**Hand-over after the visit: low folding camp table**

The customer sells to hikers and families who cook and eat on the ground. They want a knee-low table that keeps a stove, a pot and cups off wet grass, sand or a tent floor.

- **Top:** at least 350 x 250 mm, standing 100 to 135 mm high. Openings no wider than 5 mm, so cutlery stays on it.
- **Load:** 9 kg, spread over the base of a pot or stove, with no more than 3 mm of sag in the middle. 12 kg must leave nothing bent. A full pot 100 mm across may stand right at the edge without tipping the table.
- **Mass:** 750 g at most.
- **Packed:** it goes into the customer's drawstring bag, which has room for 450 x 75 x 95 mm. Anything that comes off must be held on the packed table.
- **Handling:** no tools, and no push or pull above 25 N when setting up or packing. The legs must stay where they are put when the table is lifted.
- **Surroundings:** rain, sand, and being put away damp. No standard was named, and it attaches to nothing else.
- **Volume:** 50,000 a year.

The maker is a camping-goods factory working in light metal and plastics. Two limits: no more than ten dedicated moulds and forming dies for the whole table, and assembly by hand at benches with simple fixtures and small presses.

# The design

**1. What 9 kg means here**

9 kg is 88 N, taken as 89, or 22 N a foot when centred. The overload is 118 N. Two cases govern: the load in the middle, farthest from the legs, and a pot at a corner, where one leg takes nearly all of it. The 750 g limit rules out simply adding metal.

**2. Splitting the top to fit the bag**

Two boards lose at once: half of 250 mm is 125 mm, and the bag allows 95. Three strips would each be about 81 mm wide, and a thin skin's sag under a pot's foot grows with the square of its free width. I take five flat tubes, 55 x 10 mm, with 3 mm gaps. That makes 5 x 55 + 4 x 3 = 287 mm; four would give only 229.

The tubes are 6061-T6 with a 0.7 mm wall. Five weigh about 460 g. A 1 mm wall would add about 190 g and take the table past 750 g.

**3. Making a limp top stiff**

A latch at each joint would carry the top's bending, 1.4 N m at each end of a joint, within 10 mm of height, and there would be eight to set. Two loose rods do it instead. They slide through the slats' sides near the ends, cross every gap, and stop against the front slat's closed outer wall.

Each rod is 6 mm 6061-T6 in 6.2 mm holes. The outer slats' inner walls stand 177 mm apart, and the middle slat loads the rod 61 mm from each. With the whole 118 N over one rod, 59 N x 61 mm / 21.2 mm³ = 170 MPa, under the alloy's yield of about 240. Steel rods would add 85 g and break the mass limit.

**4. Links that fold both ways**

A single pin in each gap would let the slats' corners collide before they lay face to face. A link with two pins 16 mm apart, more than a slat's thickness, lets neighbours close in either direction. Four slats fold in a zigzag. The fifth has legs on the face that would close, so it turns the other way and lies along the stack's side.

While folding, a slat's corner must pass a leg's ear. The links' eyes are therefore oblong and let the pins draw apart to 17.2 mm.

**5. Legs that the load locks**

The load does not press an upright leg against a stop, so it needs a latch. These swing 111 degrees from stowed, 21 past upright, until the top edge of the web meets a plate under the slat. The foot stands 46 mm outboard of the pivot and the stop 11.3 mm, so 22 N at the foot presses the stop with 22 x 46 / 11.3 = 90 N. More load locks it harder.

On the bare tube, 12 kg at a corner would press the stop edge with up to 118 x 46 / 10.5 = 517 N and bed it slightly into the 0.7 mm skin. The plate, 52 x 20 x 2 mm of 6061-T6, takes 118 x 46 / 11.3 = 480 N and spreads it to the tube's side walls. Half bears on each side of the plate's rivet, 7.5 mm from the plate's end: 240 N x 7.5 mm / 11.1 mm³ = 162 MPa. The side wall's middle lies 1.15 mm beyond that end: 240 N x 1.15 mm / 1.63 mm³ = 169 MPa over the plate's 20 mm. Both are under the yield of 240. Plate and rivet head stand 3 mm proud, no more than a folded leg.

The feet reach 181 mm from the middle. The pot's centre at the edge is at 150 mm, so it cannot tip the table.

Each leg is a channel of 1 mm 5052-H32, 125 mm from pivot to toe. Two fit end to end under a slat with their pivots 270 mm apart. Folded, the flanges straddle the slat and stay 0.3 mm below its top face.

**6. Pivots that hold a leg without squeezing the tube**

A 4 mm steel rivet crosses both ears and the slat. Its shoulder stops on the inner ear, so the setting force does not crush the tube. Its tail is flared flush, because the next slat is 1.5 mm away. A wave washer under the head presses with about 190 N. On nylon collars, at an assumed friction of 0.23, that gives 190 x 2 faces x 0.23 x 3.4 mm = 0.3 N m, or 2.4 N at the foot.

**7. Caps that do four jobs**

Nylon caps cover the sawn ends, house the links, guide the rods from hole to hole and, at the corners, click into the rods' grooves. Inner caps are held by two snap hooks. Corner caps have one hook and a blind rivet. A flat cover closes each cap, and its two pins are staked behind the cap's floor. A link turns on each pin, or on one of them at a corner.

**8. Rods that travel with the table**

Two clips under the rear slat take both rods by the same grooves, 254 mm apart. They stand in notches in the folded legs, and the rods lie over those legs and keep them shut.

**Making, at 50,000 a year**

- Slats (250,000): one drawn tube section, sawn, drilled in a jig, brushed and anodised black. Stock drill sizes; opposite holes drilled in one pass.
- Legs (200,000): one progressive die for both hands, with exchangeable ear punches. Inside bends of 1.5 mm and holes clear of them.
- Stop plates (200,000): 20 x 2 mm flat bar, sheared, drilled, tumbled and anodised.
- Caps (500,000), covers (500,000), links (400,000), clips (100,000): moulded PA6 with 0.5 degrees of draft. Top and bottom of the corner cap are alike, so one mould serves four corners.
- Rivets (200,000): cold-headed C10C, zinc plated.
- Rods (100,000): drawn bar, turned only near the ends, cross-drilled and anodised.
- Bought: 8 nylon bushes, 4 wave washers, 4 rubber bumpers, 2 split rings and 10 blind rivets per table.

**Assembly**

1. Rivet the clips under the rear slat, and two stop plates under each outer slat. Stick on the bumpers.
2. Press bushes into the outer slats, spring the legs over their collars, insert rivets with washers and flare the tails.
3. Lay five caps in a row with four links, add the covers and stake the pins. Make two such chains.
4. Line up the five slats, snap a chain onto each end and rivet the corner caps from below.
5. Fit the rings and push the rods in.

**Check against the brief**

- Top: met, 400 x 287 mm.
- Height: met, 120.5 mm.
- Openings: met, 3 mm; one can be pushed open to 4.2 mm.
- Mass: met, 699 g.
- Packed: met, 400 x 64 x 82 mm with the rings laid flat. 64 is three link pitches (48), a slat (10), 3 mm of leg at one face, and 3 mm at the other where the fifth slat's edge and ear stand out; 82 is 55 + 1.5 for an ear + 4.5 of gap + 10 + 11 for the clipped rods. The pack is limp, so the bag keeps it shut.
- Sag: about 1.0 mm in the rods and 0.7 in the middle slat; 2.3 mm estimated with the rest. To be tested.
- 12 kg: in the middle the rods hold by calculation; to be tested. At a corner, with nearly all the load over one leg, the stop plate and the tube's side walls hold by calculation, at up to 169 MPa; to be tested with 12 kg. The pivot then carries 480 - 118 = 362 N, or 43 MPa where the two 0.7 mm walls press on the 6 mm bushes; compare this with damp nylon's strength before release, and widen the bearing if it falls short. All of the overload on one foot of 20 mm or less can dent the skin. This stays open: the skin must get thicker within the mass limit, unless the customer, still to be asked, confirms that the 12 kg too is always spread over a base.
- Pot at the edge: met, 150 mm against 181 lengthwise and 93 against 144 across.
- Hand forces: rods estimated at 14 N in and up to 21 N out. To be tested. The push into the clips and the pull out of them aren't worked out yet; above 25 N the clips need thinner fingers.
- Legs staying put: to be tested. The softest washers may give only 1.2 N at the foot, still several times what the leg's weight needs.
- Loose pieces held: met, by the clips, whose mouths narrow to 4.3 mm in front of the rods' 5 mm grooves.
- Rain, sand and damp storage: to be tested. The feet are 1 mm flange edges, which sink into soft ground until the web's toes bear too. Try them on a tent floor, and cap them if they cut it. A stove's heat on the nylon isn't shown either; measure it at the caps.
- Tooling: met, counting each set as one: eight, for the tube, the legs, the rivet and five mouldings.
- No tools for the user: met.

Forcing the top past its folding stops can break a link or bend a leg's flange. Before release, work out the force this takes, and strengthen both if a hand can reach it.

design.py (build123d, millimetres) builds the pieces and their assembly, and ends with product, the parts list, where each made piece names the folder of its shop programs. Its other words: bodies: what moves as one, the first standing still; joins: how the copies of a body hold; joints: a tree, each at 0 in the pose drawn; after: joints that move first; holds_by: the pair that keeps a setting, or hand, or load; lifted: off the floor for this move; stops: copies that meet at the end of a range; followers: pushed along until they touch; order: each copy with the way it comes from, and how far; show: about six seconds of the product at work; set: formed after fitting; comes_out: pulls right out; in_place: wound, tied or threaded where it sits; limbs: a latch, tab or flap that bends as part of its piece; carries: the load of its use; yearly: how many are made in a year; spec: the ratings, loads, sizes and flows of such a product.

FILE: design.py
from math import cos, radians, sin, tan

from build123d import *


# Top
TOP_L, SLATS, GAP = 400, 5, 3
SLAT_W, SLAT_H, SLAT_R = 55, 10, 1.5
WALL = 0.7
BORE_W, BORE_H = SLAT_W - 2 * WALL, SLAT_H - 2 * WALL
SLAT_PITCH = SLAT_W + GAP
TOP_W = SLATS * SLAT_PITCH - GAP

# End caps: a plug and a cover, with the links in pockets between them
FLOOR_T, POCKET_T, COVER_T, POCKET_L = 2.2, 2.3, 2, 13
LINK_W, LINK_T, PIN_INSET = 9.5, 1.8, 6.5
EYE_SLIDE = 0.5  # how far a pin can slide toward its link's end
DRAFT, ROOT_R, EDGE_BREAK = 0.5, 0.5, 0.3
RIM_T, TONGUE_L, TONGUE_PLAY, GUIDE_GAP, FORK_W, FORK_ROOT = 1.2, 17, 0.15, 6.1, 30, 8.5
RIB_W, RIB_LEAD, RIB_RAMP, RIB_CRUSH = 1.2, 1.5, 12, 0.05
HOOK_W, HOOK_T, HOOK_L, BARB_H, BARB_L, BARB_RAMP, BARB_HOLE, BARB_INSET = 2.8, 1.6, 10, 0.7, 2.8, 2.2, 4.2, 8.5
PIN_D, PIN_BORE, PIN_HOLE, STAKE_D, STAKE_H, STAKE_R = 3.6, 2, 3.8, 5.4, 1.8, 1
LUG_W, LUG_L, LUG_HOLE, LUG_INSET = 10, 11, 3.5, 6
PLUG_T = FLOOR_T + POCKET_T
SLAT_L = TOP_L - 2 * (PLUG_T + COVER_T)
PIN_PITCH = SLAT_W - 2 * PIN_INSET
LINK_PITCH = GAP + 2 * PIN_INSET
TONGUE_W, TONGUE_H = BORE_W + 2 * RIB_CRUSH, BORE_H - 2 * TONGUE_PLAY
HOOK_X = BORE_W / 2 - TONGUE_PLAY

# Legs
PIVOT_X, SPLAY = 135, 21
LEG_L, LEG_T, WEB_X, BEND_R = 125, 1, 8, 1.5
EAR_R, EAR_ROOT_R, FOOT_R = 4.7, 1.5, 10
NOTCH_W, NOTCH_DEPTH, NOTCH_R = 20, 20, 7
ARCH_W, ARCH_R, TOE_R = 43, 27, 3
BUSH_D, BUSH_L, BUSH_HOLE, COLLAR_D, COLLAR_T = 6, 10, 5.9, 9, 0.5  # nylon, pressed into the slat's sides
WAVE_D, WAVE_BORE, WAVE_T, WAVE_FREE, WAVE_GAP = 9, 4.3, 0.4, 1.8, 1  # presses with about 190 N while the gap strays by 0.55
BUMPER_D, BUMPER_TIP, BUMPER_X = 8, 6.7, 28  # rubber, stops a folded leg with its flanges below the top
BUMPER_H = WEB_X - LEG_T - SLAT_H / 2
LEG_W = SLAT_W + 2 * (COLLAR_T + LEG_T)
FLANGE = WEB_X + EAR_R
SIN, COS = sin(radians(SPLAY)), cos(radians(SPLAY))
PLATE_X, PLATE_L, PLATE_W, PLATE_T = 146, 20, SLAT_W - 2 * SLAT_R, 2  # under the stop edges; as thick as a clip's foot, for the same rivet
SHOULDER = (SLAT_H / 2 + PLATE_T + WEB_X * SIN) / COS  # the web ends where it stops on the plate
SLAT_Z = (LEG_L - FOOT_R) * COS - (FOOT_R - EAR_R) * SIN + FOOT_R

# Pivot rivet: a 4 mm shank whose shoulder bears on the inner ear, and a hollow tail that is flared flush into that ear
HEAD_D, HEAD_H, HEAD_RIM = 9, 2, 0.4
RIVET_D, PIVOT_HOLE, UNDER_HEAD_R = 4, 4.1, 0.2
TAIL_D, TAIL_BORE, TAIL_HOLE, FLARE_D = 3, 2, 3.1, 4.3
GRIP = WAVE_GAP + LEG_W - LEG_T

# Support rods: pushed in from the rear until the corner plugs' jaws click into their two grooves, and drawn by a ring
ROD_D, ROD_HOLE, ROD_INSET, ROD_PROUD = 6, 6.2, 15, 5
TIP_D, ROD_RAMP, ROD_CHAMFER, GROOVE_D, GROOVE_W = 3, 30, 1, 5, 6.5
RING_D, RING_WIRE, RING_HOLE = 20, 1, 2.5
JAW_X, JAW_W, JAW_T, JAW_GAP = 11, 5.5, 1.25, 5
ROD_X = SLAT_L / 2 - ROD_INSET
ROD_L = TOP_W - WALL + ROD_PROUD
GROOVE_PITCH = TOP_W - SLAT_W + 2 * JAW_X
GROOVE_Z = SLAT_W / 2 - WALL - JAW_X

# Clips that store the rods by their grooves; each stands in the notch of a folded leg, on a peg and an ISO 15977 blind rivet
CLIP_L, CLIP_W, CLIP_T, CLIP_H, CLIP_R, FINGER_L, FINGER_T, FINGER_PITCH = 20, 18, 2, 11, 1.5, 6, 1.6, 2.8
SEAT_PITCH, SEAT_D, SEAT_DROP, SEAT_MOUTH, SEAT_FLARE = 9, 4.8, 8, 5.4, 15
BLIND_D, BLIND_HOLE, BLIND_X, BLIND_BORE, PEG_H = 3.2, 3.3, 11, 1.8, 1.5
BLIND_HEAD_D, BLIND_HEAD_H, BULB_D, BULB_H = 6.4, 1, 4.4, 1.8
CLIP_X = GROOVE_PITCH / 2

HANGING = Align.CENTER, Align.CENTER, Align.MAX
ENDS = 1, -1  # right, left

# Holes in the slats' sides for rods, barbs and bushes; the front wall stays shut and stops the rods
BARB_X, BOTH = SLAT_L / 2 - BARB_INSET, (1, -1)
FRONT_HOLES = (ROD_X, ROD_HOLE, [1]), (BARB_X, BARB_HOLE, [1]), (PIVOT_X, BUSH_HOLE, BOTH)
INNER_HOLES = (ROD_X, ROD_HOLE, BOTH), (BARB_X, BARB_HOLE, BOTH)
REAR_HOLES = (ROD_X, ROD_HOLE, BOTH), (BARB_X, BARB_HOLE, [-1]), (PIVOT_X, BUSH_HOLE, BOTH)

# Holes in the outer slats' undersides for the rivets of corner caps and stop plates, and for the clips
LUG_X = SLAT_L / 2 - LUG_INSET
FRONT_UNDER, REAR_UNDER = [LUG_X, PLATE_X], [LUG_X, PLATE_X, CLIP_X, CLIP_X - BLIND_X]


def slat_tube(holes, under=()):
    """A flat tube along x. Each of holes is (x, diameter, walls): a pair, through the side walls at these signs of y.
    Each of under is the x of a pair in the underside."""
    with BuildPart() as slat:
        with BuildSketch(Plane.YZ):
            RectangleRounded(SLAT_W, SLAT_H, SLAT_R)
            offset(amount=-WALL, mode=Mode.SUBTRACT)
        extrude(amount=SLAT_L / 2, both=True)
        for x, diameter, walls in holes:
            with Locations(*[(end * x, wall * SLAT_W / 2, 0) for end in ENDS for wall in walls]):
                Cylinder(diameter / 2, SLAT_H, rotation=(90, 0, 0), mode=Mode.SUBTRACT)
        for x in under:
            with GridLocations(2 * x, 0, 2, 1):
                Cylinder(BLIND_HOLE / 2, SLAT_H, align=HANGING, mode=Mode.SUBTRACT)
    return slat.part


def make_front_slat():
    return slat_tube(FRONT_HOLES, FRONT_UNDER)


def make_inner_slat():
    return slat_tube(INNER_HOLES)


def make_rear_slat():
    return slat_tube(REAR_HOLES, REAR_UNDER)


def barb_windows(pockets):
    """The room above each barb, open through the edge of the plug's floor so that the barb needs no slide."""
    with BuildPart() as windows:
        with BuildSketch(Plane.XY.offset(BARB_L - HOOK_L)):
            with Locations(*[(side * (HOOK_X + BARB_H), 0) for side in pockets]):
                Rectangle(2 * BARB_H, HOOK_W)
        extrude(amount=HOOK_L - BARB_L + PLUG_T, taper=-DRAFT)
    return windows.part


def plug_body(pockets):
    """The slat ends at z = 0, and top and bottom are alike; pockets names the sides in x that take a link."""
    with BuildPart() as plug:
        # tongue: its thin edges wedge between the slat's sides, and ramped ribs press on top and bottom
        with BuildSketch():
            RectangleRounded(TONGUE_W, TONGUE_H, SLAT_R - WALL)
        extrude(amount=-TONGUE_L, taper=DRAFT)
        chamfer(plug.edges().group_by(Axis.Z)[0], EDGE_BREAK)
        with BuildSketch(Plane.XY.offset(RIB_LEAD + EDGE_BREAK - TONGUE_L)) as ribs:
            with GridLocations(PIN_PITCH, 0, 2, 1):
                SlotOverall(BORE_H + 2 * RIB_CRUSH, RIB_W, rotation=90)
        extrude(amount=TONGUE_L - RIB_LEAD - EDGE_BREAK)
        extrude(ribs.sketch, amount=-RIB_LEAD, taper=RIB_RAMP)
        # two crossing slots leave four prongs, which guide the rod from hole to hole and seat its tip
        for width, height, root in (SLAT_W, GUIDE_GAP, 0), (FORK_W, SLAT_H, FORK_ROOT):
            with BuildPart(mode=Mode.SUBTRACT) as slot:
                with BuildSketch(Plane.XY.offset(-root)):
                    Rectangle(width, height)
                extrude(amount=-TONGUE_L, taper=-DRAFT)
                fillet(slot.edges().group_by(Axis.Z)[-1], ROOT_R)
        # the cap's body
        with BuildSketch():
            RectangleRounded(SLAT_W, SLAT_H, SLAT_R)
        extrude(amount=PLUG_T, taper=DRAFT)
        # link pockets, and a core between them
        with BuildPart(mode=Mode.SUBTRACT) as cores:
            with BuildSketch(Plane.XY.offset(FLOOR_T)):
                with Locations(*[(side * SLAT_W / 2, 0) for side in pockets]):
                    Rectangle(2 * POCKET_L, 2 * SLAT_H)
                with Locations((-sum(pockets) * POCKET_L / 2, 0)):
                    RectangleRounded(SLAT_W - len(pockets) * POCKET_L - 2 * RIM_T, SLAT_H - 2 * RIM_T, SLAT_R)
            extrude(amount=POCKET_T)
            fillet(cores.edges().group_by(Axis.Z)[0], ROOT_R)
        # under each pocket a springy hook that snaps into the slat's side
        for side in pockets:
            with BuildPart() as hook:
                with BuildSketch():
                    with Locations((side * (HOOK_X + (BARB_H - HOOK_T) / 2), 0)):
                        Rectangle(HOOK_T + BARB_H, HOOK_W)
                extrude(amount=-HOOK_L, taper=DRAFT)
                tip = hook.faces().sort_by(Axis.Z)[0]
                chamfer(tip.edges().sort_by(Axis((0, 0, 0), (side, 0, 0)))[-1], BARB_H, BARB_RAMP, reference=tip)
            fillet(plug.edges().sort_by_distance((side * (HOOK_X - HOOK_T), 0, 0))[0], ROOT_R)
        add(barb_windows(pockets), mode=Mode.SUBTRACT)
        # holes for the cover's pins
        with GridLocations(PIN_PITCH, 0, 2, 1):
            Hole(PIN_HOLE / 2)
    return plug.part


def make_corner_plug():
    with BuildPart() as plug:
        add(plug_body(pockets=[1]))
        # two springy jaws that lie in the rod's groove and carry none of its load
        with BuildSketch():
            with Locations((-JAW_X, 0)), GridLocations(0, JAW_GAP + JAW_T, 1, 2):
                Rectangle(JAW_W, JAW_T)
        extrude(amount=-TONGUE_L, taper=DRAFT)
        # two lugs as thick as a clip's foot; whichever lies on the slat's bottom takes a blind rivet
        with BuildSketch():
            with GridLocations(0, BORE_H - CLIP_T, 1, 2):
                Rectangle(LUG_W, CLIP_T + 2 * RIB_CRUSH)
        extrude(amount=-LUG_L, taper=DRAFT)
        chamfer(plug.edges(Select.LAST).group_by(Axis.Z)[0], EDGE_BREAK)
        with Locations(Plane.XZ * Pos(Y=-LUG_INSET)):
            Hole(LUG_HOLE / 2)
    return plug.part


def make_inner_plug():
    return plug_body(pockets=[-1, 1])


def make_cap_cover():
    """As set: each pin ends in a staked head."""
    with BuildPart() as cover:
        with BuildSketch():
            RectangleRounded(SLAT_W, SLAT_H, SLAT_R)
        extrude(amount=COVER_T, taper=DRAFT)
        chamfer(cover.edges().group_by(Axis.Z)[-1], EDGE_BREAK)
        # hollow pins that carry the links and pass through the plug's floor
        with BuildSketch():
            with GridLocations(PIN_PITCH, 0, 2, 1):
                Circle(PIN_D / 2)
        extrude(amount=-PLUG_T, taper=DRAFT)
        fillet(cover.edges(Select.LAST).group_by(Axis.Z)[-1], EDGE_BREAK)
        # a hot tip with a pilot reaches in between the prongs and forms their heads behind the floor
        with BuildSketch(Plane.XY.offset(-PLUG_T)):
            with GridLocations(PIN_PITCH, 0, 2, 1):
                Circle(STAKE_D / 2)
        extrude(amount=-STAKE_H)
        fillet(cover.edges().group_by(Axis.Z)[0], STAKE_R)
        with BuildSketch():
            with GridLocations(PIN_PITCH, 0, 2, 1):
                Circle(PIN_BORE / 2)
        extrude(amount=-PLUG_T - STAKE_H, taper=-DRAFT, mode=Mode.SUBTRACT)
    return cover.part


def make_link():
    with BuildPart() as link:
        with BuildSketch():
            SlotCenterToCenter(LINK_PITCH, LINK_W)
        extrude(amount=-LINK_T, taper=DRAFT)
        # oblong eyes let two slats draw apart as they fold, so that a slat's corner gets past a leg's ear and flange
        with BuildSketch():
            with GridLocations(LINK_PITCH + EYE_SLIDE, 0, 2, 1):
                SlotCenterToCenter(EYE_SLIDE, PIN_HOLE)
        extrude(amount=-LINK_T, mode=Mode.SUBTRACT)
    return link.part


def make_leg():
    """A channel that hangs from its pivot, the y axis, with the web toward +x and the inner ear at +y."""
    with BuildPart() as leg:
        with BuildSketch(Plane.XY.offset(EAR_R)):
            with Locations((-EAR_R, 0)):
                RectangleRounded(2 * FLANGE, LEG_W, BEND_R + LEG_T)
            offset(amount=-LEG_T, mode=Mode.SUBTRACT)
        extrude(amount=-LEG_L - EAR_R)
        # side outline: ear, shoulder and round foot
        with BuildSketch(Plane.XZ) as side:
            Polygon((-EAR_R, 0), (-EAR_R, -LEG_L), (WEB_X, -LEG_L), (WEB_X, -SHOULDER), (EAR_R, -SHOULDER), (EAR_R, 0), align=None)
            fillet(side.vertices().sort_by_distance((-EAR_R, -LEG_L))[0], FOOT_R)
            fillet(side.vertices().sort_by_distance((EAR_R, -SHOULDER))[0], EAR_ROOT_R)
            Circle(EAR_R)
        extrude(amount=LEG_W, both=True, mode=Mode.INTERSECT)
        # arch between the toes, and the notch between the two stop edges
        with BuildSketch(Plane.YZ) as cuts:
            Polygon((-ARCH_W / 2, -LEG_L), (ARCH_W / 2, -LEG_L), (0, ARCH_W / 2 - LEG_L), align=None)
            fillet(cuts.vertices().sort_by(Axis.Y)[-1], ARCH_R)
            with Locations((0, -SHOULDER)):
                RectangleRounded(NOTCH_W, 2 * NOTCH_DEPTH, NOTCH_R)
        extrude(amount=WEB_X, mode=Mode.SUBTRACT)
        for level, radius in (0, TOE_R), (-1, LEG_T):
            corners = leg.edges().filter_by(Axis.X).filter_by_position(Axis.Y, -ARCH_W / 2 - LEG_T, ARCH_W / 2 + LEG_T)
            fillet(corners.group_by(Axis.Z)[level], radius)
        # the outer ear takes the rivet's shank, the inner one its tail
        with Locations(Plane.XZ.offset(LEG_W / 2)):
            Hole(PIVOT_HOLE / 2, LEG_T)
        with Locations(Plane.ZX.offset(LEG_W / 2)):
            CounterSinkHole(TAIL_HOLE / 2, FLARE_D / 2, LEG_T, counter_sink_angle=90)
    return leg.part


def make_mirrored_leg():
    return mirror(make_leg(), about=Plane.XZ)


def make_stop_plate():
    """Lies under the slat; a leg's two stop edges bear on it, one on each side of its rivet."""
    with BuildPart() as plate:
        Box(PLATE_L, PLATE_W, PLATE_T, align=HANGING)
        chamfer(plate.edges().group_by(Axis.Z)[0], EDGE_BREAK)
        Hole(BLIND_HOLE / 2)
    return plate.part


def make_pivot_rivet():
    """As set: the head stands on z = 0, and the tail is flared at 45 degrees."""
    end, flare = -GRIP - LEG_T, (FLARE_D - TAIL_D) / 2
    with BuildPart() as rivet:
        with BuildSketch(Plane.XZ) as half:
            with BuildLine():
                Polyline((0, HEAD_H), (0, -GRIP), (TAIL_BORE / 2, -GRIP), (TAIL_BORE / 2, end + flare), (TAIL_BORE / 2 + flare, end), (FLARE_D / 2, end),
                         (TAIL_D / 2, end + flare), (TAIL_D / 2, -GRIP), (RIVET_D / 2, -GRIP), (RIVET_D / 2, 0), (HEAD_D / 2, 0), (HEAD_D / 2, HEAD_RIM))
                TangentArc((0, HEAD_H), (HEAD_D / 2, HEAD_RIM), tangent=(1, 0))
            make_face()
            fillet(half.vertices().sort_by_distance((RIVET_D / 2, 0))[0], UNDER_HEAD_R)
        revolve(axis=Axis.Z)
    return rivet.part


def make_support_rod():
    ramp, depth = tan(radians(ROD_RAMP)), (ROD_D - GROOVE_D) / 2
    with BuildPart() as rod:
        with BuildSketch():
            Circle(ROD_D / 2)
        extrude(amount=ROD_L)
        # a cone that finds the holes and opens the jaws
        tip = rod.faces().sort_by(Axis.Z)[0]
        chamfer(tip.edges(), (ROD_D - TIP_D) / 2, (ROD_D - TIP_D) / 2 / ramp, reference=tip)
        chamfer(rod.edges().sort_by(Axis.Z)[-1], ROD_CHAMFER)
        # ramped grooves for the jaws and the clips
        with BuildSketch(Plane.XZ):
            with Locations((ROD_D / 2, GROOVE_Z), (ROD_D / 2, GROOVE_Z + GROOVE_PITCH)):
                Trapezoid(GROOVE_W + 2 * depth / ramp, depth, ROD_RAMP, rotation=90, align=(Align.CENTER, Align.MIN))
        revolve(axis=Axis.Z, mode=Mode.SUBTRACT)
        # eye for the ring
        with Locations(Plane((0, 0, ROD_L - ROD_PROUD / 2), z_dir=(1, 0, 0))):
            Hole(RING_HOLE / 2)
    return rod.part


def make_pull_ring():
    """Hangs from the origin."""
    with BuildPart() as ring:
        with BuildSketch(Plane.YZ):
            SlotOverall(2 * RING_WIRE, RING_WIRE)
        revolve(axis=Axis((0, 0, (RING_WIRE - RING_D) / 2), (0, 1, 0)))
    return ring.part


def clip_seats():
    """The section of the clip's two round seats, behind flared lips."""
    with BuildSketch(Plane.YZ) as seats:
        with Locations((-SEAT_PITCH / 2, -SEAT_DROP), (SEAT_PITCH / 2, -SEAT_DROP)):
            Circle(SEAT_D / 2)
            Trapezoid(SEAT_MOUTH, CLIP_H - SEAT_DROP, 90 - SEAT_FLARE, align=(Align.CENTER, Align.MAX))
    return seats.sketch


def make_rod_clip():
    """The rods lie along x, and the foot with the rivet's hole points to -x."""
    with BuildPart() as clip:
        with BuildSketch():
            with Locations((-BLIND_X / 2, 0)):
                RectangleRounded(CLIP_L, CLIP_W, CLIP_R)
        extrude(amount=-CLIP_T, taper=DRAFT)
        # for each rod two springy fingers, and a saddle between them
        with BuildSketch(Plane.XY.offset(-CLIP_T)):
            with GridLocations(0, SEAT_PITCH, 1, 2), GridLocations(0, FINGER_PITCH, 1, 3):
                Rectangle(FINGER_L, FINGER_T)
        extrude(amount=CLIP_T - CLIP_H, taper=DRAFT)
        fillet(clip.edges(Select.LAST).group_by(Axis.Z)[-1], EDGE_BREAK)
        extrude(clip_seats(), amount=FINGER_L, both=True, mode=Mode.SUBTRACT)
        # a peg against turning
        with BuildSketch():
            Circle(BLIND_D / 2)
        extrude(amount=PEG_H, taper=DRAFT)
        with Locations((-BLIND_X, 0)):
            Hole(BLIND_HOLE / 2)
    return clip.part


def make_pivot_bush():
    """The collar stands on z = 0; the leg's ear springs over its chamfer."""
    with BuildPart() as bush:
        for diameter, length in (COLLAR_D, COLLAR_T), (BUSH_D, -BUSH_L):
            with BuildSketch():
                Circle(diameter / 2)
            extrude(amount=length)
        chamfer(bush.edges().group_by(Axis.Z)[-1] + bush.edges().group_by(Axis.Z)[0], EDGE_BREAK)
        Hole(PIVOT_HOLE / 2)
    return bush.part


def make_wave_washer():
    with BuildPart() as washer:
        with BuildSketch():
            Circle(WAVE_D / 2)
            Circle(WAVE_BORE / 2, mode=Mode.SUBTRACT)
        extrude(amount=WAVE_GAP)
    return washer.part


def make_bumper():
    with BuildPart() as bumper:
        Cone(BUMPER_TIP / 2, BUMPER_D / 2, BUMPER_H, align=HANGING)
    return bumper.part


def make_blind_rivet():
    """As set: the head under z = 0, the bulb behind the slat's wall and a clip's foot, a plug's lug or a stop plate."""
    grip = CLIP_T + WALL
    with BuildPart() as rivet:
        for d, start, length in (BLIND_HEAD_D, 0, -BLIND_HEAD_H), (BLIND_D, 0, grip), (BULB_D, grip, BULB_H):
            with BuildSketch(Plane.XY.offset(start)):
                Circle(d / 2)
            extrude(amount=length)
        fillet(rivet.edges().filter_by(GeomType.CIRCLE).sort_by(Axis.Z)[0], BLIND_HEAD_H / 2)
        Hole(BLIND_BORE / 2)
    return rivet.part


SLAT_Y = [(i - (SLATS - 1) / 2) * SLAT_PITCH for i in range(SLATS)]
GAP_Y = [y + SLAT_PITCH / 2 for y in SLAT_Y[:-1]]
FRONT_Y, *INNER_Y, REAR_Y = SLAT_Y
CORNERS = [(end, side) for side in (-1, 1) for end in ENDS]  # side: front, rear


def at_end(end, y, out=0):
    """A place on a slat's end: z points outward, and y up."""
    return Location(Plane((end * (SLAT_L / 2 + out), y, SLAT_Z), x_dir=(0, end, 0), z_dir=(end, 0, 0)))


def on_pivot(end, side, out):
    """A place on a leg's pivot, out from the middle of its slat (negative: inward); z points away from that slat."""
    return Location(Plane((end * PIVOT_X, side * (REAR_Y + out), SLAT_Z), x_dir=(1, 0, 0), z_dir=(0, side * out, 0)))


def under_slat(end, x, y):
    """A place on a slat's underside: x points to the nearer end."""
    return Pos(end * x, y, SLAT_Z - SLAT_H / 2) * Rot(Z=90 - 90 * end)


def leg_place(end, side):
    return under_slat(end, PIVOT_X, side * REAR_Y) * Pos(Z=SLAT_H / 2) * Rot(Y=-SPLAY)


# Blind rivets: one in each clip, then one in each corner cap, then one in each stop plate
BLIND_PLACES = [*[under_slat(end, CLIP_X - BLIND_X, REAR_Y) * Pos(Z=-CLIP_T) for end in ENDS], *[under_slat(end, LUG_X, side * REAR_Y) for end, side in CORNERS],
                *[under_slat(end, PLATE_X, side * REAR_Y) * Pos(Z=-PLATE_T) for end, side in CORNERS]]

if __name__ == "__main__":
    inner_slat, corner_plug, inner_plug, cover, link = make_inner_slat(), make_corner_plug(), make_inner_plug(), make_cap_cover(), make_link()
    leg, mirrored_leg, rivet, wave_washer, bush = make_leg(), make_mirrored_leg(), make_pivot_rivet(), make_wave_washer(), make_pivot_bush()
    bumper, rod, pull_ring, clip, blind_rivet = make_bumper(), make_support_rod(), make_pull_ring(), make_rod_clip(), make_blind_rivet()
    stop_plate = make_stop_plate()
    assembly = Compound(children=[
        Pos(0, FRONT_Y, SLAT_Z) * make_front_slat(),  # Front slat-1
        *[Pos(0, y, SLAT_Z) * inner_slat for y in INNER_Y],  # Inner slat
        Pos(0, REAR_Y, SLAT_Z) * make_rear_slat(),  # Rear slat-1
        *[at_end(end, side * REAR_Y) * Rot(Z=90 + 90 * end * side) * corner_plug for end, side in CORNERS],  # Corner plug
        *[at_end(end, y) * inner_plug for y in INNER_Y for end in ENDS],  # Inner plug
        *[at_end(end, y, PLUG_T) * cover for y in SLAT_Y for end in ENDS],  # Cap cover
        *[at_end(end, y, FLOOR_T + (POCKET_T + LINK_T) / 2) * link for y in GAP_Y for end in ENDS],  # Link
        *[leg_place(end, -end) * leg for end in ENDS],  # Leg
        *[leg_place(end, end) * mirrored_leg for end in ENDS],  # Mirrored leg
        *[on_pivot(end, side, LEG_W / 2 + WAVE_GAP) * rivet for end, side in CORNERS],  # Pivot rivet
        *[on_pivot(end, side, LEG_W / 2) * wave_washer for end, side in CORNERS],  # Wave washer
        *[on_pivot(end, side, wall * SLAT_W / 2) * bush for end, side in CORNERS for wall in BOTH],  # Pivot bush
        *[under_slat(end, BUMPER_X, side * REAR_Y) * bumper for end, side in CORNERS],  # Bumper
        *[under_slat(end, PLATE_X, side * REAR_Y) * stop_plate for end, side in CORNERS],  # Stop plate
        *[Pos(end * ROD_X, WALL - TOP_W / 2, SLAT_Z) * Rot(X=-90) * rod for end in ENDS],  # Support rod
        *[Pos(end * ROD_X, (TOP_W + ROD_PROUD) / 2, SLAT_Z) * pull_ring for end in ENDS],  # Pull ring
        *[under_slat(end, CLIP_X, REAR_Y) * clip for end in ENDS],  # Rod clip
        *[place * blind_rivet for place in BLIND_PLACES],  # Blind rivet
    ])


def copies(piece, count):
    return [f"{piece}-{n + 1}" for n in range(count)]


# Copies from front to rear, right before left
TUBES = ["Front slat-1", *copies("Inner slat", 3), "Rear slat-1"]
CORNER_PLUGS = copies("Corner plug", 4)
PLUGS = [*CORNER_PLUGS[:2], *copies("Inner plug", 6), *CORNER_PLUGS[2:]]
COVERS, LINKS, BUSHES, BUMPERS = copies("Cap cover", 10), copies("Link", 8), copies("Pivot bush", 8), copies("Bumper", 4)

RODS, RINGS, CLIPS, CLIP_RIVETS = (copies(piece, 2) for piece in ("Support rod", "Pull ring", "Rod clip", "Blind rivet"))
CAP_RIVETS = copies("Blind rivet", 6)[2:]
PLATES, PLATE_RIVETS = copies("Stop plate", 4), copies("Blind rivet", 10)[6:]
LEG_COPIES = "Leg-1", "Mirrored leg-2", "Mirrored leg-1", "Leg-2"
LEGS = [(n, LEG_COPIES[n - 1], end, side, TUBES[0 if side < 0 else -1]) for n, (end, side) in enumerate(CORNERS, 1)]
JAWS = [(f"jaw {n}{letter}", n, end, side, half) for n, (end, side) in enumerate(CORNERS, 1) for letter, half in zip("ab", BOTH)]
JAW_ROOT = FORK_ROOT + EDGE_BREAK
CARRIED = {0: [*BUSHES[:4], *BUMPERS[:2], *CAP_RIVETS[:2], *PLATES[:2], *PLATE_RIVETS[:2]],
           4: [*BUSHES[4:], *BUMPERS[2:], *CAP_RIVETS[2:], *PLATES[2:], *PLATE_RIVETS[2:], *CLIPS, *CLIP_RIVETS]}

LEG_SWING = 90 + SPLAY
LEGS_IN = {f"leg {n}": LEG_SWING for n, *_ in LEGS}
ROD_TRAVEL = ROD_L + 10
RODS_OUT = {"rod 1": ROD_TRAVEL, "rod 2": ROD_TRAVEL}

# With the rods out the top folds at each pin, until a link meets its pocket's end or a slat meets a folded leg
CHAIN = ["slat 1", "links 1", "slat 2", "links 2", "slat 3", "links 3", "slat 4", "links 4", "slat 5"]
PIN_Y = [y + side * LINK_PITCH / 2 for y in GAP_Y for side in (-1, 1)]
TO_POCKET, TO_LEG = 106, 19
FOLD_RANGES = [[-TO_LEG, TO_POCKET], *[[-TO_POCKET, TO_POCKET]] * 6, [-TO_LEG, TO_POCKET]]


def slat_steps(i):
    """Builds one slat aside: an outer one gets its stop plates, bumpers, bushes and legs, the rear one first the clips."""
    steps = [{"put": [TUBES[i]]}]
    if i == SLATS - 1:
        steps += [{"put": put, "from": [0, 0, -1], "travel": 6} for put in (CLIPS, CLIP_RIVETS)]
    for n, leg, end, side, tube in LEGS:
        if tube == TUBES[i]:
            steps += [{"put": [PLATES[n - 1]], "from": [0, 0, -1], "travel": 3},
                      {"put": [PLATE_RIVETS[n - 1]], "from": [0, 0, -1], "travel": 6},
                      {"put": [f"Bumper-{n}"], "from": [0, 0, -1], "travel": 3},
                      {"put": [BUSHES[2 * n - 2]], "from": [0, side, 0], "travel": BUSH_L + 1},
                      {"put": [BUSHES[2 * n - 1]], "from": [0, -side, 0], "travel": BUSH_L + 1},
                      {"put": [leg], "from": [0, 0, -1], "travel": 25},
                      {"put": [f"Wave washer-{n}"], "from": [0, side, 0], "travel": 3},
                      {"put": [f"Pivot rivet-{n}"], "from": [0, side, 0], "travel": GRIP + 3}]
    return steps


def chain_steps(k, end):
    """Stakes the caps of one end shut over their links, snaps this chain into the five slats, and rivets its corner caps."""
    steps = [{"put": PLUGS[k::2]}, *[{"put": row[k::2], "from": [end, 0, 0], "travel": 12} for row in (LINKS, COVERS)]]
    return [{"group": f"chain {k + 1}", "steps": steps}, {"put": [f"@chain {k + 1}"], "from": [end, 0, 0], "travel": TONGUE_L + 1},
            {"put": CAP_RIVETS[k::2], "from": [0, 0, -1], "travel": 6}]


EXTRUDED = {"material": "aluminium 6061-T6", "finish": "black anodised"}
SHEET = {"material": "aluminium 5052-H32", "finish": "black anodised"}
NYLON = {"material": "PA6", "finish": "black plastic"}
SPRING = {"material": "stainless spring steel 301", "finish": "stainless steel"}
product = {
    "name": "Folding camp table",
    "yearly": 50000,
    "pieces": {
        "Front slat": {"folder": "front_slat", **EXTRUDED},
        "Inner slat": {"folder": "inner_slat", **EXTRUDED},
        "Rear slat": {"folder": "rear_slat", **EXTRUDED},
        "Corner plug": {"folder": "corner_plug", **NYLON},
        "Inner plug": {"folder": "inner_plug", **NYLON},
        "Cap cover": {"folder": "cap_cover", **NYLON, "set": True},
        "Link": {"folder": "link", **NYLON},
        "Rod clip": {"folder": "rod_clip", **NYLON},
        "Leg": {"folder": "leg", **SHEET},
        "Mirrored leg": {"folder": "mirrored_leg", **SHEET},
        "Stop plate": {"folder": "stop_plate", **EXTRUDED},
        "Support rod": {"folder": "support_rod", **EXTRUDED},
        "Pivot rivet": {"folder": "pivot_rivet", "material": "cold-heading steel C10C", "finish": "zinc steel", "set": True},
        "Wave washer": {"bought": f"wave washer {WAVE_BORE} x {WAVE_D} x {WAVE_T}, free height {WAVE_FREE}", **SPRING},
        "Pivot bush": {"bought": f"nylon flanged bush {PIVOT_HOLE} x {BUSH_D} x {BUSH_L}", **NYLON},
        "Pull ring": {"bought": f"split ring {RING_D} x {RING_WIRE}", **SPRING},
        "Bumper": {"bought": "FOOT 8x2"},
        "Blind rivet": {"bought": "blind rivet ISO 15977 3.2 x 6", "material": "aluminium", "finish": "aluminium", "set": True},
    },
    "bodies": {
        **{f"slat {i + 1}": [tube, *PLUGS[2 * i:2 * i + 2], *COVERS[2 * i:2 * i + 2], *CARRIED.get(i, [])] for i, tube in enumerate(TUBES)},
        **{f"links {i + 1}": LINKS[2 * i:2 * i + 2] for i in range(SLATS - 1)},  # two separate links that the slats keep in step
        **{f"leg {n}": [leg, f"Pivot rivet-{n}", f"Wave washer-{n}"] for n, leg, *_ in LEGS},
        **{f"rod {k + 1}": [RODS[k], RINGS[k]] for k in range(2)},
    },
    "joins": [
        *[[plug, TUBES[k // 2], "snap"] for k, plug in enumerate(PLUGS)],
        *[[cover, plug, "stake"] for cover, plug in zip(COVERS, PLUGS)],
        *[[f"Bumper-{n}", tube, "glue"] for n, *_, tube in LEGS],
        *[[bush, tube, "press"] for n, *_, tube in LEGS for bush in BUSHES[2 * n - 2:2 * n]],
        *[[f"Pivot rivet-{n}", leg, "stake"] for n, leg, *_ in LEGS],
        *[[blind, held, "stake"] for blind, clip in zip(CLIP_RIVETS, CLIPS) for held in (clip, TUBES[-1])],
        *[[CAP_RIVETS[n - 1], held, "stake"] for n, *_, tube in LEGS for held in (CORNER_PLUGS[n - 1], tube)],
        *[[PLATE_RIVETS[n - 1], held, "stake"] for n, *_, tube in LEGS for held in (PLATES[n - 1], tube)],
        *[[ring, rod, "linked"] for ring, rod in zip(RINGS, RODS)],
    ],
    "joints": [
        # a rod can also turn in its holes, and once out it is snapped into the clips by hand
        *[{"name": f"rod {n}", "type": "slide", "on": "slat 1", "moves": f"rod {n}", "at": [end * ROD_X, 0, SLAT_Z], "axis": [0, 1, 0],
           "range": [0, ROD_TRAVEL], "comes_out": True, "holds_by": [PLUGS[n - 1], RODS[n - 1]]} for n, end in enumerate(ENDS, 1)],
        # flat is the top's only setting, and the rods keep it; folded it is limp, and is kept in a bag
        # each pin also slides in its link's oblong eye; the hinges stand at the eyes' inner ends
        *[{"name": f"fold {k + 1}", "type": "hinge", "on": CHAIN[k], "moves": CHAIN[k + 1], "at": [0, y, SLAT_Z], "axis": [1, 0, 0],
           "range": FOLD_RANGES[k], "after": RODS_OUT | LEGS_IN, "holds_by": [RODS[0], TUBES[k // 2 + 1]], "lifted": True} for k, y in enumerate(PIN_Y)],
        # the rivet, fast in the leg, draws both ears onto the bushes' collars through its wave washer
        *[{"name": f"leg {n}", "type": "hinge", "on": CHAIN[0 if side < 0 else -1], "moves": f"leg {n}", "at": [end * PIVOT_X, side * REAR_Y, SLAT_Z],
           "axis": [0, end, 0], "range": [0, LEG_SWING], "holds_by": [f"Pivot rivet-{n}", BUSHES[2 * n - 2]], "lifted": True} for n, _, end, side, _ in LEGS],
    ],
    "stops": [{"joint": "rod 1", "at": 0, "between": [RODS[0], TUBES[0]]}, {"joint": "rod 2", "at": 0, "between": [RODS[1], TUBES[0]]},
              *[{"joint": f"leg {n}", "at": at, "between": [leg, stop]} for n, leg, *_ in LEGS for at, stop in ((0, PLATES[n - 1]), (LEG_SWING, f"Bumper-{n}"))]],
    "limbs": [{"name": name, "of": CORNER_PLUGS[n - 1], "range": [0, 4.5], "axis": [0, -side * half, 0],
               "box": [[-FORK_W / 2 + EDGE_BREAK, min(0, half * SLAT_H), -2 * TONGUE_L], [-LUG_W / 2 - EDGE_BREAK, max(0, half * SLAT_H), -JAW_ROOT]],
               "at": [end * (SLAT_L / 2 - JAW_ROOT), side * GROOVE_PITCH / 2, SLAT_Z - end * side * half * (JAW_GAP + JAW_T) / 2]}
              for name, n, end, side, half in JAWS],
    "followers": [{"joint": name, "between": [name, RODS[(n - 1) % 2]], "toward": -1} for name, n, *_ in JAWS],
    "order": [
        *slat_steps(0),
        *[step for i in range(1, SLATS)
          for step in ({"group": f"slat {i + 1}", "steps": slat_steps(i)}, {"put": [f"@slat {i + 1}"], "from": [0, 1, 0], "travel": 5})],
        *[step for k, end in enumerate(ENDS) for step in chain_steps(k, end)],
        {"group": "rods", "steps": [{"put": RODS}, {"put": RINGS, "in_place": "threaded"}]},
        {"put": ["@rods"], "from": [0, 1, 0], "travel": ROD_TRAVEL},
    ],
    "show": [
        {"move": LEGS_IN, "seconds": 1.5},
        {"move": RODS_OUT, "seconds": 1},
        {"move": {"fold 1": 90, "fold 3": -90, "fold 8": 90}, "seconds": 1.5},
        {"move": {"fold 2": 90, "fold 4": -90, "fold 5": 90, "fold 6": 90}, "seconds": 2},
    ],
    # the rated load may stand anywhere between the feet
    "carries": [{"on": ["Inner slat-2"], "newtons": 89}],
    "spec": {"size": [400, 296, 120], "grams": 699},
}
